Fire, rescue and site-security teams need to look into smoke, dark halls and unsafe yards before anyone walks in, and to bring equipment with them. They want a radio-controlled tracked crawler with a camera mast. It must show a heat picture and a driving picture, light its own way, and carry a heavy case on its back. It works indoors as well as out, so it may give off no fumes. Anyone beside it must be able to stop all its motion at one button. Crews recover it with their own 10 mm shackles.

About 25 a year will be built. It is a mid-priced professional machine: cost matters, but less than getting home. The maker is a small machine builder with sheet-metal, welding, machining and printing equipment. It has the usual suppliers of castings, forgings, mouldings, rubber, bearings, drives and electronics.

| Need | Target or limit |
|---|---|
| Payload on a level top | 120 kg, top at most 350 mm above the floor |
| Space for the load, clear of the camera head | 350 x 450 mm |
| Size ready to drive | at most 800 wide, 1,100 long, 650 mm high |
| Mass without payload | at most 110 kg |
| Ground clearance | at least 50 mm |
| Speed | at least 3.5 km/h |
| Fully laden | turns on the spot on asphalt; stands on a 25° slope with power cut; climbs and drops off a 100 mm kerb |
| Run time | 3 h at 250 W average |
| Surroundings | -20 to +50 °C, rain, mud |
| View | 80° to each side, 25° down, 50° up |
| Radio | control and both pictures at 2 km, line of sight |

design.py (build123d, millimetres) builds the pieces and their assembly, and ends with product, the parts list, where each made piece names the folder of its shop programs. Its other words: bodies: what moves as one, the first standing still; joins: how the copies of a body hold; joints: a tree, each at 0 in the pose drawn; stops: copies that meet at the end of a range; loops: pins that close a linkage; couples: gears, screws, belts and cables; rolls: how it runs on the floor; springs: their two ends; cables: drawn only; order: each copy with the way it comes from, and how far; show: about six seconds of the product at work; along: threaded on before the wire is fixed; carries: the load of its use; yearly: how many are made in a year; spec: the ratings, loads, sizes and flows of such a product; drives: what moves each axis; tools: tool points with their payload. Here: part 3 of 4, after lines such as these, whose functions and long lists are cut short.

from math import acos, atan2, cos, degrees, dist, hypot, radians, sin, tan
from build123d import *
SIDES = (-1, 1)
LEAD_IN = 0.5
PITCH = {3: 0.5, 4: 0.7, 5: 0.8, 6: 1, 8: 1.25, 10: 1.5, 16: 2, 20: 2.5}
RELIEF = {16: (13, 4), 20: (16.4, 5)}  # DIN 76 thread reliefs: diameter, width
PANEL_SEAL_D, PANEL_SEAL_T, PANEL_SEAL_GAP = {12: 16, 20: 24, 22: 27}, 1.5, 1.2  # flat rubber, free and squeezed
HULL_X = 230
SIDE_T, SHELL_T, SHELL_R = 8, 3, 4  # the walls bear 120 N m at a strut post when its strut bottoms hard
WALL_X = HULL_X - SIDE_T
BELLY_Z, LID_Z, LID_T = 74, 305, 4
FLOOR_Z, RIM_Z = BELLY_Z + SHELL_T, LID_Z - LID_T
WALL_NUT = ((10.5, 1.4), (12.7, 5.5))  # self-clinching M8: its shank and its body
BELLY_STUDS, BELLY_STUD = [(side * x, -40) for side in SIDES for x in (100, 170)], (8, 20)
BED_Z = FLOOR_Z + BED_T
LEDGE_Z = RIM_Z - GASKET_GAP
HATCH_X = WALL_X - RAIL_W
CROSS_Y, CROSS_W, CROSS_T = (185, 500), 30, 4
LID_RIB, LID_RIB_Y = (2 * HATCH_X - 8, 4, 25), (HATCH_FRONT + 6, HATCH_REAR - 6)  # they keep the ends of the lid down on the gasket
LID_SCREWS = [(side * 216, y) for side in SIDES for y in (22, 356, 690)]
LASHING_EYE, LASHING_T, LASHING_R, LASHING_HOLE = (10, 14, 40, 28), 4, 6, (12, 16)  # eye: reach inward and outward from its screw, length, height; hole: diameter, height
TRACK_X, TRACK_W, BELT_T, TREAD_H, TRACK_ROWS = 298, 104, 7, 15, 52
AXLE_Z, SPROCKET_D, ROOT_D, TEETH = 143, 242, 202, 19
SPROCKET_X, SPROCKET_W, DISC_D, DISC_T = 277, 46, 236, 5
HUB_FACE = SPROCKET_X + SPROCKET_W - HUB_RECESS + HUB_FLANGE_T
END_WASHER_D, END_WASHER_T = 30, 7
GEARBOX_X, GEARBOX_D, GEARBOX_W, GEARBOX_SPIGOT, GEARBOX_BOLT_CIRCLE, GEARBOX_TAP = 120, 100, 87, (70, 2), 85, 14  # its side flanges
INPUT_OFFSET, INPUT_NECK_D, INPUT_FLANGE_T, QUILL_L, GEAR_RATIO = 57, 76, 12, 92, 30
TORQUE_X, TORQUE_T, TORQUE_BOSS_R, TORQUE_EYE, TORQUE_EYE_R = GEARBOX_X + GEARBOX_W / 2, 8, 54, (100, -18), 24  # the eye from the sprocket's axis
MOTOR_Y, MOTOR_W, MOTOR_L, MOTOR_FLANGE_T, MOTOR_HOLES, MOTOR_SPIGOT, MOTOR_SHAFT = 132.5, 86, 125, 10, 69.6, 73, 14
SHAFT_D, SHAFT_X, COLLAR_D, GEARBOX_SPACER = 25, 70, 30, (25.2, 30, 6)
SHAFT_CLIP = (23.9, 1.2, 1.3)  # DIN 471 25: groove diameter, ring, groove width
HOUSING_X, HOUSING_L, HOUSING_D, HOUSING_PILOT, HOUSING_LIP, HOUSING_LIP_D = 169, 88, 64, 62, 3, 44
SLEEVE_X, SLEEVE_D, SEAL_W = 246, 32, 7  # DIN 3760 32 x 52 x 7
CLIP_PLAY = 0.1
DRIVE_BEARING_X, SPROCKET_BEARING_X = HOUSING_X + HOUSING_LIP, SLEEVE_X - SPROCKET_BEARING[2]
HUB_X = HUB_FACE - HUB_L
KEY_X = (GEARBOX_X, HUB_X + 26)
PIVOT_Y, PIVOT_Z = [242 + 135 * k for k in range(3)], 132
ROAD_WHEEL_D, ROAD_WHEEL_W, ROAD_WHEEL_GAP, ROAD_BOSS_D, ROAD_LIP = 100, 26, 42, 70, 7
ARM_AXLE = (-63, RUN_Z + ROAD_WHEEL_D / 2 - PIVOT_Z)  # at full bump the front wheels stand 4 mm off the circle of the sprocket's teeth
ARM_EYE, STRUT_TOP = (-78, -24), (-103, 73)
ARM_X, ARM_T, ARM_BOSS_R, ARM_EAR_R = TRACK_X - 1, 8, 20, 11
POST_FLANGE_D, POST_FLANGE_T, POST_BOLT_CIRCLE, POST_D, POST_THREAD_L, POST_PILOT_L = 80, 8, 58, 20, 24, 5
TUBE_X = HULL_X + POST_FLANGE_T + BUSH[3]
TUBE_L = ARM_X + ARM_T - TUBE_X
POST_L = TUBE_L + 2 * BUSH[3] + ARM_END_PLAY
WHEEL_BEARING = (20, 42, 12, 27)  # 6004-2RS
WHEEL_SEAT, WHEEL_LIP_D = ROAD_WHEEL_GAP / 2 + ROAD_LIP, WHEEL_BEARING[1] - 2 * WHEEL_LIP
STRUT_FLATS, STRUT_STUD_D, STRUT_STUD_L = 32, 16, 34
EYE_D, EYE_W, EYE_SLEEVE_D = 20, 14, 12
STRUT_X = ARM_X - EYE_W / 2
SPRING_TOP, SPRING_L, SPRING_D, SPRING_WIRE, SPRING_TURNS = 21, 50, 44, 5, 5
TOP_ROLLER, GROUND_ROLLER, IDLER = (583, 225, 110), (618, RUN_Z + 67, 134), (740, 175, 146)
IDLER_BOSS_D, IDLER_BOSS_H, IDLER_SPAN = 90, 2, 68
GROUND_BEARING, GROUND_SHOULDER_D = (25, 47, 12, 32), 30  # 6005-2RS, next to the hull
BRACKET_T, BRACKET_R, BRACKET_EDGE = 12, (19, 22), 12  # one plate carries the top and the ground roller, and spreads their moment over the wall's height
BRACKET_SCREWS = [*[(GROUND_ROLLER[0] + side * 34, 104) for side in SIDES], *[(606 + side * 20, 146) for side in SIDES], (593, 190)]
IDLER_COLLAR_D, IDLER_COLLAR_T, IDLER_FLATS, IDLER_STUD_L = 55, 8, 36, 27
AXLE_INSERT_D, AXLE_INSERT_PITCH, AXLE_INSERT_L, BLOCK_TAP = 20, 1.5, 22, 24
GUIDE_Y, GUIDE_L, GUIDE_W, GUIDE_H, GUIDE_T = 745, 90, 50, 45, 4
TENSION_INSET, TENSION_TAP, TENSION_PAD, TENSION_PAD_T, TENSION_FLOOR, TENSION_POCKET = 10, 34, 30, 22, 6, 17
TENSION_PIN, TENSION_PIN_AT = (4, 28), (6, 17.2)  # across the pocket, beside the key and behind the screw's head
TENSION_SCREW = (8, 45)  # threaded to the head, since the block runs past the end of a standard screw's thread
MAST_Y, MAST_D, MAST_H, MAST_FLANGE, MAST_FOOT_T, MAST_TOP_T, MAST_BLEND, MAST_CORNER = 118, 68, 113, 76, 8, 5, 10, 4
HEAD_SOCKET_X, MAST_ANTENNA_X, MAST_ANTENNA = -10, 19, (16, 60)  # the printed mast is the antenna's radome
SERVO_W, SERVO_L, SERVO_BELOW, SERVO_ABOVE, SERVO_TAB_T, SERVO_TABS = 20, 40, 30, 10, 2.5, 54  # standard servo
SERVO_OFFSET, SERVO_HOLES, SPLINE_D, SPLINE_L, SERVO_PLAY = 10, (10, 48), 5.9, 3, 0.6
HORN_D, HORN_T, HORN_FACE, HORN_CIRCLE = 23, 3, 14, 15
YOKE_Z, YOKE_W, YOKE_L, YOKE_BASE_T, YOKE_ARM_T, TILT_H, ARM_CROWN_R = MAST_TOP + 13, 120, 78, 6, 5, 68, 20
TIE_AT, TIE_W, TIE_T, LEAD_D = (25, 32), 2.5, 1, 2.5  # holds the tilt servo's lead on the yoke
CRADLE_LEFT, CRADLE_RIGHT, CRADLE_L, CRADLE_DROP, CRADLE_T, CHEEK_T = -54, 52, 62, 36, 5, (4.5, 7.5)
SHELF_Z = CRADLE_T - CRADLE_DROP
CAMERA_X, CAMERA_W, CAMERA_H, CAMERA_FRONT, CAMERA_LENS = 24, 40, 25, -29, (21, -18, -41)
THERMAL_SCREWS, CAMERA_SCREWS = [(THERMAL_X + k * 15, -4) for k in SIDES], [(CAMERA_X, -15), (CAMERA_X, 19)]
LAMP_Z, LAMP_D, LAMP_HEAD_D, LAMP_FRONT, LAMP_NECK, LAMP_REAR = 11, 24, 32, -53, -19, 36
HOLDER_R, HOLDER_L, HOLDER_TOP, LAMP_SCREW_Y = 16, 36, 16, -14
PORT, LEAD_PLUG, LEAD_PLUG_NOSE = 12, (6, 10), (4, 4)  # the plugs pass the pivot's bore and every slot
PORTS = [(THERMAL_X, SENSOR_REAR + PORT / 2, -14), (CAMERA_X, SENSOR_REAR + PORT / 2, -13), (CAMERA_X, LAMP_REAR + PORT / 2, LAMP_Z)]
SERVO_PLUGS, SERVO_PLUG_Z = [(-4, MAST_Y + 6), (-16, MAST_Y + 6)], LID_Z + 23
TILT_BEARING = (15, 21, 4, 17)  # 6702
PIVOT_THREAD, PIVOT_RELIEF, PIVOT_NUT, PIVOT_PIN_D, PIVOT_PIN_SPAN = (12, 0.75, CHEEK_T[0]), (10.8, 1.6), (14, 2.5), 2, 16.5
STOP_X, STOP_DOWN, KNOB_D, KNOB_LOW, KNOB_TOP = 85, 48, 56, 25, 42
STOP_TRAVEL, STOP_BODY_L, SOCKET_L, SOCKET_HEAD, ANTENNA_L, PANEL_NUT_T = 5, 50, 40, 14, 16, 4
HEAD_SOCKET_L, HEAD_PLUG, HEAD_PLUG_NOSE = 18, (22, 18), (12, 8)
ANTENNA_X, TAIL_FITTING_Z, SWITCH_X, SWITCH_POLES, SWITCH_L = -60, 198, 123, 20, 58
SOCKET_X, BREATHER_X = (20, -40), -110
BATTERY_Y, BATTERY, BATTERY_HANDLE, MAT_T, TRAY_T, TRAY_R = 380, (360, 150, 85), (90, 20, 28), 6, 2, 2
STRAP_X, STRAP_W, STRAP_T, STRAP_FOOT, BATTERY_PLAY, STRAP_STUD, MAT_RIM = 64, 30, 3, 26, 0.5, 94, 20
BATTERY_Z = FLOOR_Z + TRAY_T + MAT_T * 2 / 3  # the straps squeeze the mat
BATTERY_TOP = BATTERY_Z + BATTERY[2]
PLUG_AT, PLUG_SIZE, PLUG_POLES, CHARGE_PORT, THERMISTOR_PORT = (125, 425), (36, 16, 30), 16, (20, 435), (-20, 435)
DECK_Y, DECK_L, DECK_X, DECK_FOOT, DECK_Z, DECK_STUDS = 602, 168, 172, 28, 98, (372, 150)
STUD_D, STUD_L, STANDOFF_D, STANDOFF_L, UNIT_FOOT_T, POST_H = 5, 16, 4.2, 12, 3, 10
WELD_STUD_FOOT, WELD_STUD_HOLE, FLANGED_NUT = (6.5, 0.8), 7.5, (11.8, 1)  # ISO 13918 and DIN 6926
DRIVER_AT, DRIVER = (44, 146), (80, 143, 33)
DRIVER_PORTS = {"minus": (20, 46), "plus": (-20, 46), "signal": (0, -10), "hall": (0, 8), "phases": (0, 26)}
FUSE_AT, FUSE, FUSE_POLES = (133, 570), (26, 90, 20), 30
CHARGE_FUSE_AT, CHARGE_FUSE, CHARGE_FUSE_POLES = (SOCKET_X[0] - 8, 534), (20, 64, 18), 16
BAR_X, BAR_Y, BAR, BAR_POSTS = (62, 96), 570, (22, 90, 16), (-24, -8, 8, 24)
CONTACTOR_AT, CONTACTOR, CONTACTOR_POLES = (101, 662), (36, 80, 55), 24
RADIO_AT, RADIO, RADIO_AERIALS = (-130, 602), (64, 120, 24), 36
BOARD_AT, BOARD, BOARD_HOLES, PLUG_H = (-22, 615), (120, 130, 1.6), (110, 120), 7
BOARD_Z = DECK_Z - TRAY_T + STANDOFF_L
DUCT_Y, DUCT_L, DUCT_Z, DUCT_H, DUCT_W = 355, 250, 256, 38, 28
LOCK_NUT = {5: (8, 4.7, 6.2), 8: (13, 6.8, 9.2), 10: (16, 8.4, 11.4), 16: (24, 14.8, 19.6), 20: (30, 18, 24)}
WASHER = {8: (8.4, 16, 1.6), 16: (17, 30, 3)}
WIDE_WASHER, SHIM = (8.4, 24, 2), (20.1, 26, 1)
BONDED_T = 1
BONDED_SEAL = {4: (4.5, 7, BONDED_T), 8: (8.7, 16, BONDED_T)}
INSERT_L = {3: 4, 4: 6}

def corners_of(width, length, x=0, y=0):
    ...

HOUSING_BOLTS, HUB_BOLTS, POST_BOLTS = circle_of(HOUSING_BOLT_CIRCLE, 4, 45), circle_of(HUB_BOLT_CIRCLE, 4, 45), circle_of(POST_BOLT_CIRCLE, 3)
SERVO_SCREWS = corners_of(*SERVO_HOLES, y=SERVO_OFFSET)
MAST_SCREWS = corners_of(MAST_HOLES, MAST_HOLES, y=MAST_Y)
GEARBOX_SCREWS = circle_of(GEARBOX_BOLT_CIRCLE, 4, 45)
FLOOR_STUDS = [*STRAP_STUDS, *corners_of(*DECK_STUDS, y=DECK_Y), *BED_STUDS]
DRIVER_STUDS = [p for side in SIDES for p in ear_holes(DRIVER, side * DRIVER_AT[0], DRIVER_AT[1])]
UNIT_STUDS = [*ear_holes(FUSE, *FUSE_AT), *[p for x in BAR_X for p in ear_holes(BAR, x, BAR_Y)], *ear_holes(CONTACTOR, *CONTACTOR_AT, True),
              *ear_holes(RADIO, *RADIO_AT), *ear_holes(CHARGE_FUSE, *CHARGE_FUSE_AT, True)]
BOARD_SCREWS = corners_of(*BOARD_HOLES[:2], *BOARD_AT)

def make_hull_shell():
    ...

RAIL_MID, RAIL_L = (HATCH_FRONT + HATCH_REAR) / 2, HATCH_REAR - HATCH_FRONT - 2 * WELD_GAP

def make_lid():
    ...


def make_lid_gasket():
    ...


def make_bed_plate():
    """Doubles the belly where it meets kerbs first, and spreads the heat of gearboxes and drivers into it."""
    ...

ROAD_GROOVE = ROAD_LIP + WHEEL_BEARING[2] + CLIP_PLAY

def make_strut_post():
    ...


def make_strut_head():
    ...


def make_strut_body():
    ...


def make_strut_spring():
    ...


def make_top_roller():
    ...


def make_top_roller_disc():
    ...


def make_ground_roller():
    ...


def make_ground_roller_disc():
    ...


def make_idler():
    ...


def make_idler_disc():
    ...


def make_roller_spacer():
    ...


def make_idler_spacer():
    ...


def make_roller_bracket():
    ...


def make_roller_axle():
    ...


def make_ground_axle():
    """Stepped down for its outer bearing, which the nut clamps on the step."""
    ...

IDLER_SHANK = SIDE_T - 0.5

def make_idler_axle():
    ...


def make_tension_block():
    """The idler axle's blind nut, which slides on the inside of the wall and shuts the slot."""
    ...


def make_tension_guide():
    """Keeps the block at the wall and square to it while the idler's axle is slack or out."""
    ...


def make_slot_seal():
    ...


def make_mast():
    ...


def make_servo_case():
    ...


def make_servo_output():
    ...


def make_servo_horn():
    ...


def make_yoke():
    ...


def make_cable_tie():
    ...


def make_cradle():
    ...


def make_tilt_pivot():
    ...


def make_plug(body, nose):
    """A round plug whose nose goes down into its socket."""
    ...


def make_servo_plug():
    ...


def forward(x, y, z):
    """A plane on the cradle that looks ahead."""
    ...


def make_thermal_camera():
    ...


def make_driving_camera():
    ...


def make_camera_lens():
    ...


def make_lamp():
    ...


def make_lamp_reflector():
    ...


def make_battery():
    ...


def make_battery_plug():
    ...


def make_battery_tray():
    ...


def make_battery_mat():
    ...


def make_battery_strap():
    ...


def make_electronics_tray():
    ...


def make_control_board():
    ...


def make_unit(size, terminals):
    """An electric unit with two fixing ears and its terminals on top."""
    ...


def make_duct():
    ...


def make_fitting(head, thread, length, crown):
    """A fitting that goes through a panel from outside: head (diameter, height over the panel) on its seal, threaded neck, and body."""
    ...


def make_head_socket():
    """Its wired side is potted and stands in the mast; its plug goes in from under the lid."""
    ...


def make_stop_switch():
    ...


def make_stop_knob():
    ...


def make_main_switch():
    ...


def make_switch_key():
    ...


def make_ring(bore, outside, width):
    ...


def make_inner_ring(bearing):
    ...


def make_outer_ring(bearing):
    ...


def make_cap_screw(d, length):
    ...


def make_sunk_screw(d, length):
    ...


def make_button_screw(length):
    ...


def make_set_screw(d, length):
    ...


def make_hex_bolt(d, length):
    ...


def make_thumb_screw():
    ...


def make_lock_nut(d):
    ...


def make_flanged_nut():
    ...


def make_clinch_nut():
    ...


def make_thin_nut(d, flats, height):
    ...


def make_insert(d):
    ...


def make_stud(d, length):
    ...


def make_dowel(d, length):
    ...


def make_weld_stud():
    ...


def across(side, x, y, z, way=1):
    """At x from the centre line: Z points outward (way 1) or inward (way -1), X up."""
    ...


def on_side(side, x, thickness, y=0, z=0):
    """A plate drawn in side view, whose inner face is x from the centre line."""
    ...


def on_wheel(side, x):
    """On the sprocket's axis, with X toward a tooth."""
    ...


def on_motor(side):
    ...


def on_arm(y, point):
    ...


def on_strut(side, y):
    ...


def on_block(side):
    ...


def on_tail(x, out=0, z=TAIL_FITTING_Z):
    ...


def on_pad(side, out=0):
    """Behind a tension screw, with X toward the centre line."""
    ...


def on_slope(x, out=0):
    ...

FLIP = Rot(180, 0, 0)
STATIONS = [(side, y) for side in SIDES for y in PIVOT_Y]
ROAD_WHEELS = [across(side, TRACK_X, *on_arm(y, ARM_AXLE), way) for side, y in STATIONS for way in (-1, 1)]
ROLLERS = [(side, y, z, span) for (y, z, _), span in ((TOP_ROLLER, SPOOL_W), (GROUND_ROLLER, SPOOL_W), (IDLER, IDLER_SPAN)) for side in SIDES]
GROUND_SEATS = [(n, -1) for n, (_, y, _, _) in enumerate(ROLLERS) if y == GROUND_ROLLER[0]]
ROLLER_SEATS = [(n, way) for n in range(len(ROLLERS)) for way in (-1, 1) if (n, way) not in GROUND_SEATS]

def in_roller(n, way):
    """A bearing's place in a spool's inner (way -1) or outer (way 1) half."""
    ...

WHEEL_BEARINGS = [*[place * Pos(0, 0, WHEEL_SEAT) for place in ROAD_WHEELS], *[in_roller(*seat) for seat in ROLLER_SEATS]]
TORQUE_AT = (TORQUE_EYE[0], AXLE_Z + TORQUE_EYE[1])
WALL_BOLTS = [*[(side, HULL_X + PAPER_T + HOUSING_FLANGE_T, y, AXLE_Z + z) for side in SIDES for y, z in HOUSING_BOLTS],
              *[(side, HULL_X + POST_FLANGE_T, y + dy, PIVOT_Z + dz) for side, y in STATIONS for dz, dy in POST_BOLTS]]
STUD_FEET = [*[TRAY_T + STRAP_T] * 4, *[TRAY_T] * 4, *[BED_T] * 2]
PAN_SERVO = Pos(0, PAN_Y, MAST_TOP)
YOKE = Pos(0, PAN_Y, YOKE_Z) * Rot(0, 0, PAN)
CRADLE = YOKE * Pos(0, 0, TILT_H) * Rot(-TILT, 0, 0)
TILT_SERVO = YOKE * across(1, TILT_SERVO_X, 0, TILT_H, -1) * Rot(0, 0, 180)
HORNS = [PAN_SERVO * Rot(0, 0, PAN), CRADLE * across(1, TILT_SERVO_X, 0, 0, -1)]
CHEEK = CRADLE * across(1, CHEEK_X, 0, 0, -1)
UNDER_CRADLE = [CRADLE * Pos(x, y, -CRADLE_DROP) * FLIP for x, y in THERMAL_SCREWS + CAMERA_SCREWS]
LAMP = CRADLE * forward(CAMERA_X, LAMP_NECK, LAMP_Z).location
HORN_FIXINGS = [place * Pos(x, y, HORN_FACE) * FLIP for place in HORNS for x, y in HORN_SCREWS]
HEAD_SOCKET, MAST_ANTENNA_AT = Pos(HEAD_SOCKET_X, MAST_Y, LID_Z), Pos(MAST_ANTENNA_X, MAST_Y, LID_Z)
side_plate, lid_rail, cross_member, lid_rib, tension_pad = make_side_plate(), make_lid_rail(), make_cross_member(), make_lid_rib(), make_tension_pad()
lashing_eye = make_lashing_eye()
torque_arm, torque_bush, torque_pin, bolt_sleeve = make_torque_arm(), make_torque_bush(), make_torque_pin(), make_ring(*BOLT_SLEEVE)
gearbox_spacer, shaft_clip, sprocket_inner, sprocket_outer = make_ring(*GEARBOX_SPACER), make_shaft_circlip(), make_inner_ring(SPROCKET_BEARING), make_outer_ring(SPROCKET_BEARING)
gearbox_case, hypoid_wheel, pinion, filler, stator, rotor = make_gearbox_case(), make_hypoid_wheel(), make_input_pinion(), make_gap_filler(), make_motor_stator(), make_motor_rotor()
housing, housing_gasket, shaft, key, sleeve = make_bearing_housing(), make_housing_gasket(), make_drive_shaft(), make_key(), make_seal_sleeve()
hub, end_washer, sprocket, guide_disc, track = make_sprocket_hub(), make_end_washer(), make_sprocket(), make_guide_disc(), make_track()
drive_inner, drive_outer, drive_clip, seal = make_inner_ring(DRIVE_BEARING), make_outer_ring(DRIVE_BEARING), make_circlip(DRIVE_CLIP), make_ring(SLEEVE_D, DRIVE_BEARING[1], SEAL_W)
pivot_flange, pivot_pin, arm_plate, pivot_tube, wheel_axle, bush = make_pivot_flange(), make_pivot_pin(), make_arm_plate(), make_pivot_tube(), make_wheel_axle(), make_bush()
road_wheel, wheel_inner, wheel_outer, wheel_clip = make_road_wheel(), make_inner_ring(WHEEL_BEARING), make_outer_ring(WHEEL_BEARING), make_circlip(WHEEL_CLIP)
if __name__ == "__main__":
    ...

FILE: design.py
    strut_post, strut_head, strut_body, spring, eye_sleeve = make_strut_post(), make_strut_head(), make_strut_body(), make_strut_spring(), make_ring(8.1, EYE_SLEEVE_D, EYE_W)
    top_roller, ground_roller, idler, roller_spacer, idler_spacer = make_top_roller(), make_ground_roller(), make_idler(), make_roller_spacer(), make_idler_spacer()
    top_disc, ground_disc, idler_disc = make_top_roller_disc(), make_ground_roller_disc(), make_idler_disc()
    ground_axle, ground_inner, ground_outer = make_ground_axle(), make_inner_ring(GROUND_BEARING), make_outer_ring(GROUND_BEARING)
    tension_guide, tension_pin, axle_insert = make_tension_guide(), make_dowel(*TENSION_PIN), make_ring(16, AXLE_INSERT_D, AXLE_INSERT_L)
    bracket, roller_axle, idler_axle, tension_block, slot_seal = make_roller_bracket(), make_roller_axle(), make_idler_axle(), make_tension_block(), make_slot_seal()
    servo_case, servo_output, horn, strap, duct = make_servo_case(), make_servo_output(), make_servo_horn(), make_battery_strap(), make_duct()
    driver, bus_bar = make_unit(DRIVER, DRIVER_PORTS.values()), make_unit(BAR, [(0, y) for y in BAR_POSTS])
    socket, lead_plug, servo_plug = make_fitting((26, SOCKET_HEAD), 20, SOCKET_L, 1), make_plug(LEAD_PLUG, LEAD_PLUG_NOSE), make_servo_plug()
    nuts = {d: make_lock_nut(d) for d in LOCK_NUT}
    washers, bonded_seals = ({d: make_ring(*sizes) for d, sizes in table.items()} for table in (WASHER, BONDED_SEAL))
    panel_seals = {d: make_ring(d, outside, PANEL_SEAL_T) for d, outside in PANEL_SEAL_D.items()}
    panel_nuts = {d: make_thin_nut(d, flats, PANEL_NUT_T) for d, flats in ((12, 17), (20, 24), (22, 27))}
    wheel_washer, clinch_nut, flanged_nut, weld_stud, belly_stud = make_ring(*WIDE_WASHER), make_clinch_nut(), make_flanged_nut(), make_weld_stud(), make_stud(*BELLY_STUD)
    inserts = {d: make_insert(d) for d in INSERT_L}
    caps = {size: make_cap_screw(*size) for size in (TENSION_SCREW, (8, 25), (8, 20), (6, 20), (4, 10), (3, 6))}
    sunk = {size: make_sunk_screw(*size) for size in ((8, 25), (3, 10), (3, 6))}
    bolts = {size: make_hex_bolt(*size) for size in ((10, 65), (8, 30), (8, 16))}
    eye_screw, shim, stud, standoff = make_button_screw(35), make_ring(*SHIM), make_stud(STUD_D, STUD_L), make_ring(3, STANDOFF_D, STANDOFF_L)

    assembly = Compound(children=[
        Location() * make_hull_shell(),  # Hull shell-1
        *[on_side(s, WALL_X, SIDE_T) * side_plate for s in SIDES],  # Side plate
        *[Pos(s * HATCH_X, RAIL_MID, RIM_Z) * Rot(0, 0, 90 - 90 * s) * lid_rail for s in SIDES],  # Lid rail
        *[Pos(0, y, RIM_Z) * FLIP * cross_member for y in CROSS_Y],  # Cross member
        *[on_pad(s) * tension_pad for s in SIDES],  # Tension pad
        *[on_block(s) * Pos(GUIDE_Y - IDLER[0], 0, -GUIDE_H) * tension_guide for s in SIDES],  # Tension guide
        *[across(s, WALL_X, *TORQUE_AT, -1) * torque_pin for s in SIDES],  # Torque pin
        *[across(s, HULL_X, *TORQUE_AT) * washers[STRUT_STUD_D] for s in SIDES],  # Torque pin washer
        *[across(s, HULL_X + WASHER[STRUT_STUD_D][2], *TORQUE_AT) * nuts[STRUT_STUD_D] for s in SIDES],  # Torque pin nut
        Pos(0, 0, FLOOR_Z) * make_bed_plate(),  # Bed plate-1
        *[Pos(x, y, BED_Z) * FLIP * belly_stud for x, y in BELLY_STUDS],  # Belly stud
        *[Pos(x, y, BELLY_Z) * FLIP * washers[8] for x, y in BELLY_STUDS],  # Belly washer
        *[Pos(x, y, BELLY_Z - WASHER[8][2]) * FLIP * nuts[8] for x, y in BELLY_STUDS],  # Belly nut
        Pos(0, 0, LEDGE_Z) * make_lid_gasket(),  # Lid gasket-1
        Pos(0, 0, RIM_Z) * make_lid(),  # Lid-1
        *[Pos(0, y, RIM_Z) * lid_rib for y in LID_RIB_Y],  # Lid rib
        *[Pos(x, y, LID_Z) * Rot(0, 0, 180 * (x < 0)) * lashing_eye for x, y in LID_SCREWS],  # Lashing eye
        *[Pos(x, y, LID_Z + LASHING_T) * caps[6, 20] for x, y in LID_SCREWS],  # Lid screw, nylon patch

        *[Pos(s * GEARBOX_X, 0, AXLE_Z) * gearbox_case for s in SIDES],  # Gearbox case

        *[on_wheel(s, GEARBOX_X) * hypoid_wheel for s in SIDES],  # Hypoid wheel
        *[on_motor(s) * pinion for s in SIDES],  # Input pinion
        *[Pos(s * GEARBOX_X, 0, BED_Z) * filler for s in SIDES],  # Gap filler
        *[on_side(s, TORQUE_X, TORQUE_T, 0, AXLE_Z) * torque_arm for s in SIDES],  # Torque arm
        *[across(s, TORQUE_X + TORQUE_T, y, AXLE_Z + z) * caps[8, 20] for s in SIDES for y, z in GEARBOX_SCREWS],  # Gearbox screw, thread lock
        *[across(s, TORQUE_X, *TORQUE_AT) * torque_bush for s in SIDES],  # Torque bush
        *[on_wheel(s, GEARBOX_X + QUILL_L / 2) * gearbox_spacer for s in SIDES],  # Gearbox spacer
        *[on_wheel(s, GEARBOX_X - QUILL_L / 2 - SHAFT_CLIP[1]) * shaft_clip for s in SIDES],  # Shaft circlip
        *[on_motor(s) * stator for s in SIDES],  # Motor stator
        *[on_motor(s) * rotor for s in SIDES],  # Motor rotor
        *[on_motor(s) * Pos(x, y, -MOTOR_FLANGE_T) * FLIP * caps[6, 20] for s in SIDES for x, y in corners_of(MOTOR_HOLES, MOTOR_HOLES)],  # Motor screw, thread lock
        *[across(s, HULL_X, 0, AXLE_Z) * housing_gasket for s in SIDES],  # Housing gasket
        *[across(s, HOUSING_X, 0, AXLE_Z) * housing for s in SIDES],  # Bearing housing
        *[across(s, DRIVE_BEARING_X, 0, AXLE_Z) * drive_inner for s in SIDES],  # Drive bearing inner
        *[across(s, DRIVE_BEARING_X, 0, AXLE_Z) * drive_outer for s in SIDES],  # Drive bearing outer
        *[across(s, SPROCKET_BEARING_X, 0, AXLE_Z) * sprocket_inner for s in SIDES],  # Sprocket bearing inner
        *[across(s, SPROCKET_BEARING_X, 0, AXLE_Z) * sprocket_outer for s in SIDES],  # Sprocket bearing outer
        *[across(s, SLEEVE_X + CLIP_PLAY, 0, AXLE_Z) * drive_clip for s in SIDES],  # Drive circlip
        *[across(s, HOUSING_X + HOUSING_L - SEAL_W, 0, AXLE_Z) * seal for s in SIDES],  # Shaft seal
        *[on_wheel(s, SHAFT_X) * shaft for s in SIDES],  # Drive shaft
        *[on_wheel(s, x) * key for s in SIDES for x in KEY_X],  # Key
        *[on_wheel(s, SLEEVE_X) * sleeve for s in SIDES],  # Seal sleeve
        *[on_wheel(s, HUB_X) * hub for s in SIDES],  # Sprocket hub
        *[on_wheel(s, SPROCKET_X) * sprocket for s in SIDES],  # Sprocket
        *[on_wheel(s, SPROCKET_X) * Pos(x, y) * bolt_sleeve for s in SIDES for x, y in HUB_BOLTS],  # Bolt sleeve
        *[on_wheel(s, SPROCKET_X - DISC_T) * guide_disc for s in SIDES],  # Guide disc
        *[on_wheel(s, HUB_FACE) * Pos(x, y) * bolts[10, 65] for s in SIDES for x, y in HUB_BOLTS],  # Sprocket bolt
        *[on_wheel(s, SPROCKET_X - DISC_T) * Pos(x, y) * FLIP * nuts[10] for s in SIDES for x, y in HUB_BOLTS],  # Sprocket nut
        *[on_wheel(s, HUB_FACE - END_WASHER_T) * end_washer for s in SIDES],  # End washer
        *[on_wheel(s, HUB_FACE) * sunk[8, 25] for s in SIDES],  # Hub screw, thread lock
        *[on_side(s, TRACK_X, 0) * track for s in SIDES],  # Track

        *[across(s, HULL_X, y, PIVOT_Z) * pivot_flange for s, y in STATIONS],  # Pivot flange
        *[across(s, HULL_X, y, PIVOT_Z) * pivot_pin for s, y in STATIONS],  # Pivot pin
        *[across(s, x, y, z) * bonded_seals[8] for s, x, y, z in WALL_BOLTS],  # Flange washer
        *[across(s, x + BONDED_T, y, z) * caps[8, 25] for s, x, y, z in WALL_BOLTS],  # Flange screw, thread lock
        *[across(s, WALL_X, y, z, -1) * clinch_nut for s, x, y, z in WALL_BOLTS],  # Flange nut
        *[on_side(s, ARM_X, ARM_T, y, PIVOT_Z) * arm_plate for s, y in STATIONS],  # Arm plate
        *[across(s, TUBE_X, y, PIVOT_Z) * pivot_tube for s, y in STATIONS],  # Pivot tube
        *[across(s, TRACK_X, *on_arm(y, ARM_AXLE)) * wheel_axle for s, y in STATIONS],  # Wheel axle
        *[across(s, x, y, PIVOT_Z, way) * bush for s, y in STATIONS for x, way in ((TUBE_X, -1), (TUBE_X + TUBE_L, 1))],  # Arm bush
        *[across(s, HULL_X + POST_FLANGE_T + POST_L, y, PIVOT_Z) * washers[16] for s, y in STATIONS],  # Pivot washer
        *[across(s, HULL_X + POST_FLANGE_T + POST_L + WASHER[16][2], y, PIVOT_Z) * nuts[16] for s, y in STATIONS],  # Pivot nut
        *[place * Pos(0, 0, ROAD_WHEEL_GAP / 2) * road_wheel for place in ROAD_WHEELS],  # Road wheel
        *[place * wheel_inner for place in WHEEL_BEARINGS],  # Wheel bearing inner
        *[place * wheel_outer for place in WHEEL_BEARINGS],  # Wheel bearing outer
        *[place * Pos(0, 0, ROAD_WHEEL_GAP / 2 + ROAD_GROOVE) * wheel_clip for place in ROAD_WHEELS],  # Wheel circlip
        *[place * Pos(0, 0, WHEEL_SEAT + WHEEL_BEARING[2]) * wheel_washer for place in ROAD_WHEELS],  # Wheel washer
        *[place * Pos(0, 0, WHEEL_SEAT + WHEEL_BEARING[2] + WIDE_WASHER[2]) * bolts[8, 16] for place in ROAD_WHEELS],  # Wheel bolt, thread lock
        *[across(s, HULL_X, *on_arm(y, STRUT_TOP)) * Rot(0, 0, 90) * strut_post for s, y in STATIONS],  # Strut post
        *[across(s, WALL_X, *on_arm(y, STRUT_TOP), -1) * washers[STRUT_STUD_D] for s, y in STATIONS],  # Strut post washer
        *[across(s, WALL_X - WASHER[STRUT_STUD_D][2], *on_arm(y, STRUT_TOP), -1) * nuts[STRUT_STUD_D] for s, y in STATIONS],  # Strut post nut
        *[on_strut(s, y) * strut_head for s, y in STATIONS],  # Strut head
        *[on_strut(s, y) * strut_body for s, y in STATIONS],  # Strut body
        *[on_strut(s, y) * Pos(0, 0, -SPRING_TOP - SPRING_L) * spring for s, y in STATIONS],  # Strut spring
        *[across(s, STRUT_X - EYE_W / 2, *on_arm(y, eye)) * eye_sleeve for s, y in STATIONS for eye in (STRUT_TOP, ARM_EYE)],  # Eye sleeve
        *[across(s, STRUT_X + EYE_W / 2, *on_arm(y, STRUT_TOP)) * washers[8] for s, y in STATIONS],  # Strut washer
        *[across(s, STRUT_X + EYE_W / 2 + WASHER[8][2], *on_arm(y, STRUT_TOP)) * bolts[8, 30] for s, y in STATIONS],  # Strut bolt, thread lock
        *[across(s, STRUT_X - EYE_W / 2, *on_arm(y, ARM_EYE), -1) * eye_screw for s, y in STATIONS],  # Eye screw
        *[across(s, ARM_X + ARM_T, *on_arm(y, ARM_EYE)) * nuts[8] for s, y in STATIONS],  # Eye nut

        *[on_side(s, HULL_X, BRACKET_T) * bracket for s in SIDES],  # Roller bracket
        *[across(s, HULL_X, *TOP_ROLLER[:2]) * roller_axle for s in SIDES],  # Roller axle
        *[across(s, HULL_X, *GROUND_ROLLER[:2]) * ground_axle for s in SIDES],  # Ground axle
        *[in_roller(*seat) * ground_inner for seat in GROUND_SEATS],  # Ground bearing inner
        *[in_roller(*seat) * ground_outer for seat in GROUND_SEATS],  # Ground bearing outer
        *[across(s, WALL_X, y, z, -1) * bonded_seals[8] for s in SIDES for y, z in BRACKET_SCREWS],  # Bracket washer
        *[across(s, WALL_X - BONDED_T, y, z, -1) * caps[8, 20] for s in SIDES for y, z in BRACKET_SCREWS],  # Bracket screw, thread lock
        *[across(s, TRACK_X, *TOP_ROLLER[:2], -1) * top_roller for s in SIDES],  # Top roller
        *[across(s, TRACK_X, *TOP_ROLLER[:2]) * top_disc for s in SIDES],  # Top roller disc
        *[across(s, TRACK_X, *GROUND_ROLLER[:2], -1) * ground_roller for s in SIDES],  # Ground roller
        *[across(s, TRACK_X, *GROUND_ROLLER[:2]) * ground_disc for s in SIDES],  # Ground roller disc
        *[across(s, TRACK_X - span / 2 + WHEEL_BEARING[2], y, z) * roller_spacer for s, y, z, span in ROLLERS[:2]],  # Roller spacer
        *[across(s, TRACK_X + span / 2, y, z) * nuts[16] for s, y, z, span in ROLLERS[:4]],  # Roller nut
        *[across(s, HULL_X, *IDLER[:2]) * idler_axle for s in SIDES],  # Idler axle
        *[across(s, TRACK_X, *IDLER[:2], -1) * idler for s in SIDES],  # Idler
        *[across(s, TRACK_X, *IDLER[:2]) * idler_disc for s in SIDES],  # Idler disc
        *[across(s, TRACK_X - IDLER_SPAN / 2 + WHEEL_BEARING[2], *IDLER[:2]) * idler_spacer for s in SIDES],  # Idler spacer
        *[across(s, TRACK_X + IDLER_SPAN / 2, *IDLER[:2]) * shim for s in SIDES],  # Idler shim
        *[across(s, TRACK_X + IDLER_SPAN / 2 + SHIM[2], *IDLER[:2]) * nuts[20] for s in SIDES],  # Idler nut
        *[on_block(s) * tension_block for s in SIDES],  # Tension block
        *[on_block(s) * Pos(0, 0, -LEAD_IN - AXLE_INSERT_L) * axle_insert for s in SIDES],  # Axle insert
        *[on_block(s) * slot_seal for s in SIDES],  # Slot seal
        *[on_pad(s, TENSION_FLOOR) * bonded_seals[8] for s in SIDES],  # Tension washer
        *[on_pad(s, TENSION_FLOOR + BONDED_T) * caps[TENSION_SCREW] for s in SIDES],  # Tension screw, nylon patch
        *[on_pad(s, TENSION_PIN_AT[1]) * Pos(TENSION_PIN_AT[0], TENSION_PIN[1] / 2) * Rot(90, 0, 0) * tension_pin for s in SIDES],  # Tension pin

        Pos(0, MAST_Y, LID_Z) * make_mast(),  # Mast-1
        *[Pos(x, y, LID_Z) * FLIP * inserts[4] for x, y in MAST_SCREWS],  # Mast insert
        *[Pos(x, y, RIM_Z) * FLIP * bonded_seals[4] for x, y in MAST_SCREWS],  # Mast washer
        *[Pos(x, y, RIM_Z - BONDED_T) * FLIP * caps[4, 10] for x, y in MAST_SCREWS],  # Mast screw, thread lock
        *[place * servo_case for place in (PAN_SERVO, TILT_SERVO)],  # Servo case
        *[place * servo_output for place in HORNS],  # Servo output
        *[place * horn for place in HORNS],  # Servo horn
        *[place * Pos(x, y) * inserts[3] for place in (PAN_SERVO, TILT_SERVO * Pos(0, 0, SERVO_TAB_T) * Rot(0, 180, 0)) for x, y in SERVO_SCREWS],  # Servo insert
        *[place * Pos(x, y) * caps[3, 6] for place in (PAN_SERVO * Pos(0, 0, SERVO_TAB_T), TILT_SERVO * Rot(0, 180, 0)) for x, y in SERVO_SCREWS],  # Servo screw, thread lock
        YOKE * make_yoke(),  # Yoke-1
        *[place * inserts[3] for place in HORN_FIXINGS],  # Horn insert
        *[place * Pos(0, 0, HORN_T) * sunk[3, 6] for place in HORN_FIXINGS[:4]],  # Yoke screw, thread lock
        YOKE * Pos(0, 0, YOKE_BASE_T) * make_cap_screw(3, 10),  # Pan screw, thread lock-1
        YOKE * Pos(*TIE_AT) * make_cable_tie(),  # Cable tie-1
        CRADLE * make_cradle(),  # Cradle-1
        *[place * Pos(0, 0, HORN_T) * sunk[3, 6] for place in HORN_FIXINGS[4:]],  # Cradle screw, thread lock
        CHEEK * sunk[3, 10],  # Tilt screw, thread lock-1
        YOKE * across(-1, YOKE_W / 2 - TILT_BEARING[2], 0, TILT_H) * make_outer_ring(TILT_BEARING),  # Tilt bearing outer-1
        YOKE * across(-1, YOKE_W / 2 - TILT_BEARING[2], 0, TILT_H) * make_inner_ring(TILT_BEARING),  # Tilt bearing inner-1
        CRADLE * across(-1, -CRADLE_LEFT, 0, 0) * make_tilt_pivot(),  # Tilt pivot-1
        CRADLE * across(-1, -CRADLE_LEFT - CHEEK_T[0], 0, 0) * make_thin_nut(PIVOT_THREAD[0], *PIVOT_NUT),  # Tilt pivot nut, thread lock-1
        CRADLE * make_thermal_camera(),  # Thermal camera-1
        *[place * sunk[3, 10] for place in UNDER_CRADLE[:2]],  # Thermal camera screw, thread lock
        CRADLE * make_driving_camera(),  # Driving camera-1
        CRADLE * forward(CAMERA_X, CAMERA_FRONT, CAMERA_LENS[1]).location * make_camera_lens(),  # Camera lens-1
        UNDER_CRADLE[2] * caps[4, 10],  # Camera screw, nylon patch-1
        UNDER_CRADLE[3] * make_thumb_screw(),  # Thumb screw-1
        LAMP * make_lamp(),  # Lamp-1
        LAMP * make_lamp_reflector(),  # Lamp reflector-1
        CRADLE * across(1, CRADLE_RIGHT, LAMP_SCREW_Y, LAMP_Z) * inserts[3],  # Lamp insert-1
        CRADLE * across(1, CAMERA_X + LAMP_D / 2 + 16, LAMP_SCREW_Y, LAMP_Z) * make_set_screw(3, 16),  # Lamp screw, thread lock-1
        *[CRADLE * Pos(x - PORT / 2, y, z) * Rot(0, -90, 0) * lead_plug for x, y, z in PORTS],  # Lead plug
        *[Pos(x, y, SERVO_PLUG_Z) * servo_plug for x, y in SERVO_PLUGS],  # Servo plug

        *[Pos(x, y, FLOOR_Z) * weld_stud for x, y in FLOOR_STUDS],  # Floor stud
        *[Pos(x, y, FLOOR_Z + foot) * flanged_nut for (x, y), foot in zip(FLOOR_STUDS, STUD_FEET)],  # Floor nut
        *[Pos(s * DRIVER_AT[0], DRIVER_AT[1], BED_Z) * driver for s in SIDES],  # Motor driver
        *[Pos(x, y, FLOOR_Z) * stud for x, y in DRIVER_STUDS],  # Driver stud
        *[Pos(x, y, BED_Z + UNIT_FOOT_T) * nuts[5] for x, y in DRIVER_STUDS],  # Driver nut
        Pos(0, BATTERY_Y, FLOOR_Z) * make_battery_tray(),  # Battery tray-1
        Pos(0, BATTERY_Y, FLOOR_Z + TRAY_T) * make_battery_mat(),  # Battery mat-1
        Pos(0, BATTERY_Y, BATTERY_Z) * make_battery(),  # Battery-1
        Pos(*PLUG_AT, BATTERY_TOP) * make_battery_plug(),  # Battery plug-1
        *[Pos(s * STRAP_X, BATTERY_Y, FLOOR_Z + TRAY_T) * Rot(0, 0, 90) * strap for s in SIDES],  # Battery strap
        Pos(0, DECK_Y, FLOOR_Z) * make_electronics_tray(),  # Electronics tray-1
        *[Pos(x, y, DECK_Z - TRAY_T) * stud for x, y in UNIT_STUDS],  # Tray stud
        *[Pos(x, y, DECK_Z + UNIT_FOOT_T) * nuts[5] for x, y in UNIT_STUDS],  # Tray nut
        Pos(*FUSE_AT, DECK_Z) * make_unit(FUSE, [(0, k * FUSE_POLES / 2) for k in SIDES]),  # Main fuse-1
        Pos(*CHARGE_FUSE_AT, DECK_Z) * Rot(0, 0, 90) * make_unit(CHARGE_FUSE, [(0, k * CHARGE_FUSE_POLES / 2) for k in SIDES]),  # Charge fuse-1
        *[Pos(x, BAR_Y, DECK_Z) * bus_bar for x in BAR_X],  # Bus bar
        Pos(*CONTACTOR_AT, DECK_Z) * Rot(0, 0, 90) * make_unit(CONTACTOR, [(0, k * CONTACTOR_POLES / 2) for k in SIDES]),  # Contactor-1
        Pos(*RADIO_AT, DECK_Z) * make_unit(RADIO, [(0, -RADIO_AERIALS), *[(k * RADIO_AERIALS / 2, RADIO_AERIALS) for k in SIDES]]),  # Radio-1
        *[Pos(x, y, DECK_Z - TRAY_T) * standoff for x, y in BOARD_SCREWS],  # Standoff
        Pos(*BOARD_AT, BOARD_Z) * make_control_board(),  # Control board-1
        *[Pos(x, y, BOARD_Z + BOARD[2]) * caps[3, 6] for x, y in BOARD_SCREWS],  # Board screw, thread lock
        *[across(s, WALL_X, DUCT_Y, DUCT_Z, -1) * duct for s in SIDES],  # Wiring duct
        on_slope(STOP_X) * make_stop_switch(),  # Stop switch-1
        on_slope(STOP_X) * make_stop_knob(),  # Stop button-1
        on_tail(SWITCH_X) * make_main_switch(),  # Main switch-1
        on_tail(SWITCH_X) * make_switch_key(),  # Main switch key-1
        *[place * panel_seals[22] for place in (on_slope(STOP_X), on_tail(SWITCH_X, -SHELL_T) * FLIP)],  # Switch seal
        *[place * panel_nuts[22] for place in (on_slope(STOP_X, -SHELL_T) * FLIP, on_tail(SWITCH_X))],  # Switch nut
        on_tail(SOCKET_X[0]) * socket,  # Charge socket-1
        on_tail(SOCKET_X[1]) * socket,  # Payload socket-1
        HEAD_SOCKET * make_head_socket(),  # Head socket-1
        HEAD_SOCKET * Pos(0, 0, -HEAD_SOCKET_L) * FLIP * make_plug(HEAD_PLUG, HEAD_PLUG_NOSE),  # Head plug-1
        *[place * panel_seals[20] for place in (*map(on_tail, SOCKET_X), HEAD_SOCKET)],  # Socket seal
        *[place * FLIP * panel_nuts[20] for place in (*[on_tail(x, -SHELL_T) for x in SOCKET_X], HEAD_SOCKET * Pos(0, 0, -LID_T))],  # Socket nut
        on_slope(ANTENNA_X) * make_fitting((46, 15), 12, ANTENNA_L, 6),  # Antenna-1
        MAST_ANTENNA_AT * make_fitting(MAST_ANTENNA, 12, ANTENNA_L, 6),  # Mast antenna-1
        on_tail(BREATHER_X) * make_fitting((17, 7), 12, 13, 2),  # Breather-1
        *[place * panel_seals[12] for place in (on_slope(ANTENNA_X), on_tail(BREATHER_X), MAST_ANTENNA_AT)],  # Fitting seal
        *[place * FLIP * panel_nuts[12] for place in (on_slope(ANTENNA_X, -SHELL_T), on_tail(BREATHER_X, -SHELL_T), MAST_ANTENNA_AT * Pos(0, 0, -LID_T))],  # Fitting nut
    ])


# Pieces

def made(material, finish, **more):
    return {"material": material, "finish": finish, **more}


def bought(name, finish=None, **more):
    return {"bought": name, **({"finish": finish} if finish else {}), **more}


def thread(male, d, start, end, pitch=None):
    return {"male": male, "d": d, "pitch": pitch or PITCH[d], "from": list(start), "to": list(end)}


def axial(male, d, start, end, pitch=None):
    return thread(male, d, (0, 0, start), (0, 0, end), pitch)


def tapped(d, places, start, end):
    return [thread(False, d, (x, y, start), (x, y, end)) for x, y in places]


def fitting(name, finish, d, grams):
    return bought(name, finish, material="PA6", grams=grams, threads=[axial(True, d, 0, -12, 1)])


def panel_nut(d):
    return bought(f"panel nut M{d}x1", "nickel", material="brass", grams=d / 3, threads=[axial(False, d, 0, PANEL_NUT_T, 1)])


BLACK, ZINC, NYLON, PRINTED = "#101012 paint", "zinc steel", "#1d1d20 plastic", "#19191b plastic"
SHEET, BAR_ALLOY, ACETAL = "aluminium 5052-H32", "aluminium 6061-T6", "acetal (POM)"
GEARBOX = f"shaft-mounted two-stage helical-hypoid gearbox size 050, {GEAR_RATIO}:1, 130 N m, input to 2800 rpm, hollow shaft 25, sealed"
MOTOR = "brushless motor 86 mm 24 V 650 W 2500 rpm 2.5 N m with Hall encoder, winding thermistor and 3 N m spring brake"
SERVO = "sealed metal-gear servo 6.5 V 3 N m, 180 deg, with potentiometer, 25T spline"
STRUT = "coil-over strut 106 mm, stroke 26, with end buffers and polymer-lined eyes, spring 26 N/mm, free length 57"
CAMERA, TORCH = "driving camera 12 V 2 W", "LED lamp 12 V 5 W"
STOP, ISOLATOR = "emergency stop button 22 mm, latching, normally closed, 10 A, IP65", "battery main switch 100 A with key, IP65"
PIVOT_BEARING, ROLLER_BEARING = "ball bearing 6702-2RS 15 x 21 x 4", "sealed spherical roller bearing 25 x 52 x 23, 40 kN static"
CREEP_PROOF_BEARING = "creep-proof ball bearing AC-6004-2RS 20 x 42 x 12, with two O-rings in its outer ring"  # drawn without them
LARGE_BEARING = "creep-proof ball bearing AC-6005-2RS 25 x 47 x 12, with two O-rings in its outer ring"  # drawn without them
SPOOL_NAMES = ("Top roller", "Ground roller", "Idler")

MADE = {
    "Hull shell": made(SHEET, BLACK), "Side plate": made(SHEET, BLACK), "Lid rail": made(BAR_ALLOY, BLACK), "Cross member": made(BAR_ALLOY, BLACK),
    "Tension pad": made(BAR_ALLOY, BLACK), "Lid": made(SHEET, BLACK), "Lid rib": made(BAR_ALLOY, BLACK), "Lid gasket": made("foam", "black foam"),
    "Lashing eye": made("structural steel S355", ZINC),
    "Bed plate": made(SHEET, "aluminium"), "Torque arm": made(SHEET, "aluminium"), "Torque pin": made("stainless steel 303", "stainless steel"), "Tension guide": made(BAR_ALLOY, BLACK),
    "Housing gasket": made("card", "#39503f plastic"), "Bearing housing": made(BAR_ALLOY, BLACK),
    "Drive shaft": made("steel 42CrMo4+QT", ZINC), "Seal sleeve": made("stainless steel 304", "stainless steel"),
    "Sprocket hub": made("steel C45", "#232325 paint"), "End washer": made("steel C45", "#232325 paint"), "Sprocket": made("PA6", NYLON), "Guide disc": made(SHEET, BLACK),
    "Pivot flange": made("mild steel S235", BLACK), "Pivot pin": made("stainless steel 304", "stainless steel"),
    "Arm plate": made("mild steel S235", BLACK), "Pivot tube": made("structural steel S355", BLACK), "Wheel axle": made("structural steel S355", BLACK),
    "Road wheel": made(ACETAL, NYLON), "Strut post": made("stainless steel 303", "stainless steel"),
    **dict.fromkeys(("Roller bracket", "Roller axle", "Ground axle"), made("structural steel S355", BLACK)),
    "Idler axle": made("steel C45", ZINC, threads=[axial(True, 16, -IDLER_SHANK - RELIEF[16][1], -IDLER_SHANK - IDLER_STUD_L)]),
    "Tension block": made(BAR_ALLOY, "aluminium", threads=[axial(False, AXLE_INSERT_D, 0, -BLOCK_TAP, AXLE_INSERT_PITCH)]),
    **{name: made(ACETAL, NYLON) for roller in SPOOL_NAMES for name in (roller, f"{roller} disc")},
    "Roller spacer": made("stainless steel 304", "stainless steel"), "Idler spacer": made("stainless steel 304", "stainless steel"),
    "Mast": made("PA12", PRINTED), "Yoke": made("PA12", PRINTED), "Cradle": made("PA12", PRINTED), "Tilt pivot": made(BAR_ALLOY, BLACK),
    "Battery tray": made(SHEET, "aluminium"), "Battery mat": made("foam", "black foam"), "Battery strap": made(SHEET, "aluminium"),
    "Electronics tray": made(SHEET, "aluminium"), "Control board": made("FR4", "green"),
}
STANDARD = {
    "ISO4762 M8x25": ["Flange screw"], "ISO4762 M8x20": ["Bracket screw", "Gearbox screw"], "ISO4762 M6x20": ["Motor screw", "Lid screw"],
    "ISO4762 M4x10": ["Camera screw", "Mast screw"], "ISO4762 M3x10": ["Pan screw"], "ISO4762 M3x6": ["Servo screw", "Board screw"],
    "ISO10642 M8x25": ["Hub screw"], "ISO10642 M3x10": ["Thermal camera screw", "Tilt screw"], "ISO10642 M3x6": ["Yoke screw", "Cradle screw"],
    "ISO4017 M10x65": ["Sprocket bolt"], "ISO4017 M8x30": ["Strut bolt"], "ISO4017 M8x16": ["Wheel bolt"],
    "ISO2338 4x28": ["Tension pin"], "ISO7380 M8x35": ["Eye screw"], "ISO4026 M3x16": ["Lamp screw"],
    "ISO7040 M5": ["Driver nut", "Tray nut"], "ISO7040 M8": ["Belly nut", "Eye nut"], "ISO7040 M10": ["Sprocket nut"],
    "ISO7040 M16": ["Pivot nut", "Roller nut", "Strut post nut", "Torque pin nut"], "ISO7040 M20": ["Idler nut"],
    "ISO7089 M8": ["Strut washer", "Belly washer"], "ISO7089 M16": ["Pivot washer", "Strut post washer", "Torque pin washer"],
    "INSERT M4x6": ["Mast insert"], "INSERT M3x4": ["Servo insert", "Horn insert", "Lamp insert"],
    "STUD M8x20": ["Belly stud"], "STUD M5x16": ["Driver stud", "Tray stud"], "STANDOFF M3x12": ["Standoff"],
}
# What has no lock nut is locked in its thread; a patch where it is undone often, or goes into ABS.
LOCKED = {**dict.fromkeys(("Motor screw", "Gearbox screw", "Flange screw", "Hub screw", "Wheel bolt", "Strut bolt", "Bracket screw", "Mast screw", "Servo screw", "Yoke screw",
                           "Pan screw", "Cradle screw", "Tilt screw", "Tilt pivot nut", "Thermal camera screw", "Lamp screw", "Board screw"), "thread lock"),
          **dict.fromkeys(("Lid screw", "Tension screw", "Camera screw"), "nylon patch")}
FINISHES = {**dict.fromkeys(("Sprocket bolt", "Sprocket nut", "Hub screw", "Pan screw", "Yoke screw", "Thermal camera screw", "Servo screw"), "blackened steel"), "Lid screw": ZINC}

BOUGHT = {
    "Track": bought("corded rubber track belt 104 wide, 52 lugs at 41", "#202022 rubber", material="rubber", grams=4300),
    "Gearbox case": bought(GEARBOX, "#3d68a8 paint", material="aluminium", grams=2400,
                           threads=[thread(False, 6, (x, MOTOR_Y, INPUT_OFFSET + z), (x, MOTOR_Y - INPUT_FLANGE_T, INPUT_OFFSET + z)) for x, z in corners_of(MOTOR_HOLES, MOTOR_HOLES)]
                           + [thread(False, 8, (side * GEARBOX_W / 2, y, z), (side * (GEARBOX_W / 2 - GEARBOX_TAP), y, z)) for side in SIDES for y, z in GEARBOX_SCREWS]),
    "Hypoid wheel": bought(GEARBOX, "steel", material="steel", grams=1100), "Input pinion": bought(GEARBOX, "steel", material="steel", grams=600),
    "Gap filler": bought("two-part thermal gap filler 3 W/m K, cured in place", "#d9a3b0 plastic", material="silicone", grams=68),
    "Motor stator": bought(MOTOR, "#2a2a2e paint", material="steel", grams=2500), "Motor rotor": bought(MOTOR, "steel", material="steel", grams=900),
    "Key": bought("parallel key DIN 6885 A 8 x 7 x 40", "steel", material="steel", grams=17),
    "Torque bush": bought("flanged polyurethane bush 20 x 32 x 8, 90 Shore A", "#c9a227 plastic", material="TPU", grams=7),
    "Gearbox spacer": bought("spacer ring 25.2 x 30 x 6", ZINC, material="steel", grams=10),
    **{f"{place} bearing {ring}": bought(ROLLER_BEARING, "steel", material="steel", grams=grams) for place in ("Drive", "Sprocket") for ring, grams in (("inner", 45), ("outer", 175))},
    "Wheel bearing inner": bought(CREEP_PROOF_BEARING, "steel", material="steel", grams=22), "Wheel bearing outer": bought(CREEP_PROOF_BEARING, "steel", material="steel", grams=47),
    "Ground bearing inner": bought(LARGE_BEARING, "steel", material="steel", grams=27), "Ground bearing outer": bought(LARGE_BEARING, "steel", material="steel", grams=53),
    "Shaft circlip": bought("circlip DIN 471 25 x 1.2", "blackened steel", material="spring steel", grams=2, flexible=True),
    "Drive circlip": bought("circlip DIN 472 52 x 2", "blackened steel", material="spring steel", grams=9, flexible=True),
    "Wheel circlip": bought("circlip DIN 472 42 x 1.75", "blackened steel", material="spring steel", grams=6, flexible=True),
    "Shaft seal": bought("shaft lip seal DIN 3760 32 x 52 x 7 NBR", "black rubber", material="rubber NBR", grams=15),
    "Arm bush": bought("flanged plain bush ISO 3547 20 x 23 x 16.5, PTFE-lined bronze", "bronze", material="bronze", grams=17),
    "Wheel washer": bought("wide washer ISO 7093 8.4 x 24 x 2", ZINC, material="steel", grams=6),
    "Flange nut": bought("self-clinching nut M8 for a 10.5 hole", ZINC, material="steel", grams=4, threads=[axial(False, 8, WALL_NUT[1][1], -WALL_NUT[0][1])]),
    "Floor stud": bought("weld stud ISO 13918 PT M5 x 16, AlMg3", "aluminium", material="aluminium", grams=1, threads=[axial(True, STUD_D, 2, STUD_L)]),
    "Floor nut": bought("flanged nylon-insert lock nut DIN 6926 M5", ZINC, material="steel", grams=2, threads=[axial(False, STUD_D, 0, FLANGED_NUT[1] + LOCK_NUT[STUD_D][1])]),
    "Axle insert": bought("key-locked thread insert M16 in M20 x 1.5, 22 long, with a self-locking bore", "stainless steel", material="stainless steel", grams=20,
                          threads=[axial(True, AXLE_INSERT_D, AXLE_INSERT_L, 0, AXLE_INSERT_PITCH), axial(False, 16, AXLE_INSERT_L, 0)]),
    "Tension screw": bought("socket cap screw M8 x 45, fully threaded, with the head of ISO 4762", "blackened steel", material="steel", grams=20,
                            threads=[axial(True, TENSION_SCREW[0], 0, -TENSION_SCREW[1])]),
    "Tilt pivot nut": bought("panel nut M12x0.75, 14 across flats", "nickel", material="brass", grams=1, threads=[axial(False, PIVOT_THREAD[0], 0, PIVOT_NUT[1], PIVOT_THREAD[1])]),
    **{f"{use} washer": bought("bonded seal washer M8 8.7 x 16 x 1, steel with NBR lip", ZINC, material="steel", grams=1) for use in ("Flange", "Bracket", "Tension")},
    "Mast washer": bought("bonded seal washer M4 4.5 x 7 x 1, steel with NBR lip", ZINC, material="steel", grams=0.2),
    **{f"{use} seal": bought(f"flat sealing washer {d} x {PANEL_SEAL_D[d]} x {PANEL_SEAL_T} EPDM", "black rubber", material="rubber EPDM", grams=0.4)
       for use, d in (("Fitting", 12), ("Socket", 20), ("Switch", 22))},
    "Slot seal": bought("O-ring 56 x 3 NBR", "black rubber", material="rubber NBR", grams=1.6),
    "Bolt sleeve": bought("spacer sleeve 10.5 x 16 x 35", ZINC, material="steel", grams=31),
    "Cable tie": bought("cable tie 2.5 x 100, UV-proof", NYLON, material="PA6", grams=0.2, flexible=True),
    "Idler shim": bought("shim ring DIN 988 20 x 26 x 1", ZINC, material="steel", grams=2),
    "Strut head": bought(STRUT, "chrome", material="steel", grams=90), "Strut body": bought(STRUT, "chrome", material="steel", grams=120),
    "Strut spring": bought(STRUT, BLACK, material="spring steel", grams=95),
    "Eye sleeve": bought("strut eye sleeve 8 x 12 x 14, stainless", "stainless steel", material="stainless steel", grams=7),
    "Servo case": bought(SERVO, "#b0143a paint", material="aluminium", grams=68),
    "Servo output": bought(SERVO, "steel", material="steel", grams=5, threads=[axial(False, 3, SERVO_ABOVE + SPLINE_L, SERVO_ABOVE + SPLINE_L - 6)]),
    "Servo horn": bought("servo disc horn 25T with four countersunk holes", "aluminium", material="aluminium", grams=3),
    "Tilt bearing inner": bought(PIVOT_BEARING, "steel", material="steel", grams=1), "Tilt bearing outer": bought(PIVOT_BEARING, "steel", material="steel", grams=2),
    "Thermal camera": bought("thermal camera 13 mm lens, 12 V 2 W", BLACK, material="aluminium", grams=110, threads=tapped(3, THERMAL_SCREWS, SHELF_Z, SHELF_Z + 6)),
    "Driving camera": bought(CAMERA, "#f2741c plastic", material="ABS", grams=45, threads=tapped(4, CAMERA_SCREWS, SHELF_Z, SHELF_Z + 7)),
    "Camera lens": bought(CAMERA, NYLON, material="ABS", grams=6),
    "Thumb screw": bought("wing screw M4 x 10", "blackened steel", material="steel", grams=4, threads=[axial(True, 4, 0, -10)]),
    "Lamp": bought(TORCH, BLACK, material="aluminium", grams=75), "Lamp reflector": bought(TORCH, "chrome", material="aluminium", grams=4),
    "Battery": bought("lithium-ion battery 25.9 V 40 Ah with handle, protection board and thermistor, 100 A, 150 A for 10 s", "#27508f plastic", material="ABS", grams=6000),
    "Battery plug": bought("keyed battery plug 2 poles 120 A", "#c0281e plastic", material="PC", grams=60),
    "Motor driver": bought("brushless motor driver 24 V 40 A, 70 A for 10 s, with speed, reverse, brake, enable and motor thermistor inputs", "#33363b paint", material="aluminium", grams=450),
    "Main fuse": bought("MIDI fuse 100 A 32 V in holder", NYLON, material="PA6", grams=60),
    "Charge fuse": bought("blade fuse 15 A 32 V in holder", NYLON, material="PA6", grams=25),
    "Bus bar": bought("bus bar 4 posts 100 A", NYLON, material="PA6", grams=70),
    "Contactor": bought("contactor 100 A, coil 24 V 6 W", "#8a8a86 plastic", material="PA6", grams=230),
    "Radio": bought("control and two-channel video link 12 V 7 W, external antennas", "#55585e paint", material="aluminium", grams=190),
    "Antenna": fitting("flat panel-mount antenna 2.4 GHz IP67", NYLON, 12, 40), "Mast antenna": fitting("stub panel-mount antenna 2.4 GHz IP67", NYLON, 12, 20),
    "Breather": fitting("membrane breather vent M12 IP67", NYLON, 12, 4),
    "Charge socket": fitting("keyed charge socket 3 poles 15 A with cap IP67", NYLON, 20, 25),
    "Payload socket": fitting("keyed payload socket 4 poles 5 A with cap IP67", NYLON, 20, 25),
    "Head socket": fitting("keyed head socket 12 poles 5 A IP67, with potted leads", NYLON, 20, 25),
    "Head plug": bought("keyed push-pull plug 12 poles 5 A", NYLON, material="PA6", grams=12),
    "Lead plug": bought("keyed miniature push-pull plug 6 mm, 3 poles IP67", NYLON, material="PA6", grams=1),
    "Servo plug": bought("keyed miniature in-line plug and socket 6 mm, 3 poles 5 A IP67", NYLON, material="PA6", grams=2),
    "Stop switch": fitting(STOP, "#d8b21c plastic", 22, 45), "Stop button": bought(STOP, "#d5141e plastic", material="PA6", grams=25),
    "Main switch": bought(ISOLATOR, NYLON, material="PA6", grams=130, threads=[axial(True, 22, -SHELL_T, 15, 1)]),
    "Main switch key": bought(ISOLATOR, "#d5141e plastic", material="PA6", grams=5),
    "Switch nut": panel_nut(22), "Socket nut": panel_nut(20), "Fitting nut": panel_nut(12),
    "Wiring duct": bought("self-adhesive slotted wiring duct 38 x 28", "#8d9094 plastic", material="PVC", grams=42),
}


def named(piece):
    return f"{piece}, {LOCKED[piece]}" if piece in LOCKED else piece


PIECES = {
    **{name: {"folder": name.lower().replace(" ", "_"), **piece} for name, piece in MADE.items()},
    **{named(name): bought(size, FINISHES.get(name)) for size, names in STANDARD.items() for name in names},
    **{named(name): piece for name, piece in BOUGHT.items()},
}


def one(piece, index=0):
    return f"{named(piece)}-{index + 1}"


def some(piece, index=0, each=1):
    """The copies of a piece that belong to one side, station or wheel."""
    return [one(piece, index * each + k) for k in range(each)]


def of(index, *pieces):
    return [one(piece, index) for piece in pieces]


def ring_of(n, way, ring):
    """The inner or outer ring of a spool's bearing."""
    if (n, way) in GROUND_SEATS:
        return one(f"Ground bearing {ring}", GROUND_SEATS.index((n, way)))
    return one(f"Wheel bearing {ring}", len(ROAD_WHEELS) + ROLLER_SEATS.index((n, way)))


# Bodies, joins and joints

BODIES, JOINTS, STOPS, LOOPS, COUPLES, SPRINGS, DRIVES = {"hull": []}, [], [], [], [], [], []
JOINS = [
    # TIG, tight all round, and dressed where the gasket crosses
    *[[copy, "Hull shell-1", "weld"] for piece in ("Side plate", "Lid rail", "Tension pad") for copy in some(piece, 0, 2)],
    *[[*of(k, piece, "Side plate"), "weld"] for piece in ("Lid rail", "Tension guide") for k in range(2)],
    *[[stud, "Hull shell-1", "weld"] for stud in some("Floor stud", 0, len(FLOOR_STUDS))],  # by capacitor discharge, through a template; the belly stays whole
    *[[rib, "Lid-1", "weld"] for rib in some("Lid rib", 0, 2)],  # in stitches
    *[[member, rail, "weld"] for member in some("Cross member", 0, 2) for rail in some("Lid rail", 0, 2)],
    *[[*of(k, axle, "Roller bracket"), "weld"] for axle in ("Roller axle", "Ground axle") for k in range(2)],  # MAG, a 6 mm fillet round the shoulder
    # These studs, the standoffs and the walls' nuts are self-clinching, and the knurled inserts are set hot
    *[[copy, host, "press"] for piece, count, host in (("Belly stud", 4, "Bed plate-1"), ("Driver stud", 4, "Bed plate-1"), ("Tray stud", len(UNIT_STUDS), "Electronics tray-1"),
                                                       ("Standoff", 4, "Electronics tray-1"), ("Mast insert", 4, "Mast-1"), ("Lamp insert", 1, "Cradle-1")) for copy in some(piece, 0, count)],
    *[[one("Flange nut", n), one("Side plate", side > 0), "press"] for n, (side, *_) in enumerate(WALL_BOLTS)],
    *[[copy, host, "press"] for piece, hosts in (("Servo insert", ("Mast-1", "Yoke-1")), ("Horn insert", ("Yoke-1", "Cradle-1"))) for k, host in enumerate(hosts) for copy in some(piece, k, 4)],
    *[[*of(k, "Wiring duct", "Side plate"), "glue"] for k in range(2)],
    # Flange sealant keeps the water out of these holes; the bolts and nuts do the holding
    *[[one(piece, n), one("Side plate", side > 0), "glue"] for piece in ("Pivot flange", "Strut post") for n, (side, _) in enumerate(STATIONS)],
    *[[*of(k, "Torque pin", "Side plate"), "glue"] for k in range(2)],
    *[[filler, "Bed plate-1", "glue"] for filler in some("Gap filler", 0, 2)],  # it sticks as it cures
    ["Bed plate-1", "Hull shell-1", "glue"],  # bedded all over in heat-conducting sealant, which shuts the belly's four holes
    *[[*of(k, "Seal sleeve", "Drive shaft"), "glue"] for k in range(2)],  # retaining compound, which shuts the way under the lip seal
    *[["Lid gasket-1", rail, "glue"] for rail in some("Lid rail", 0, 2)],
    ["Tilt bearing outer-1", "Yoke-1", "glue"],  # epoxy, cured with the pivot in place
    ["Battery mat-1", "Battery tray-1", "glue"], ["Cable tie-1", "Yoke-1", "tie"],
    # Plugs are held by their contact springs and latches
    ["Battery plug-1", "Battery-1", "press"], ["Head plug-1", "Head socket-1", "press"],
    *[[one("Lead plug", n), one(unit), "press"] for n, unit in enumerate(("Thermal camera", "Driving camera", "Lamp"))],
]
ACROSS = [1, 0, 0]


def hinge(name, on, at, axis, copies, **more):
    BODIES[name] = copies
    JOINTS.append({"name": name, "type": "hinge", "on": on, "moves": name, "at": list(at), "axis": list(axis), **more})
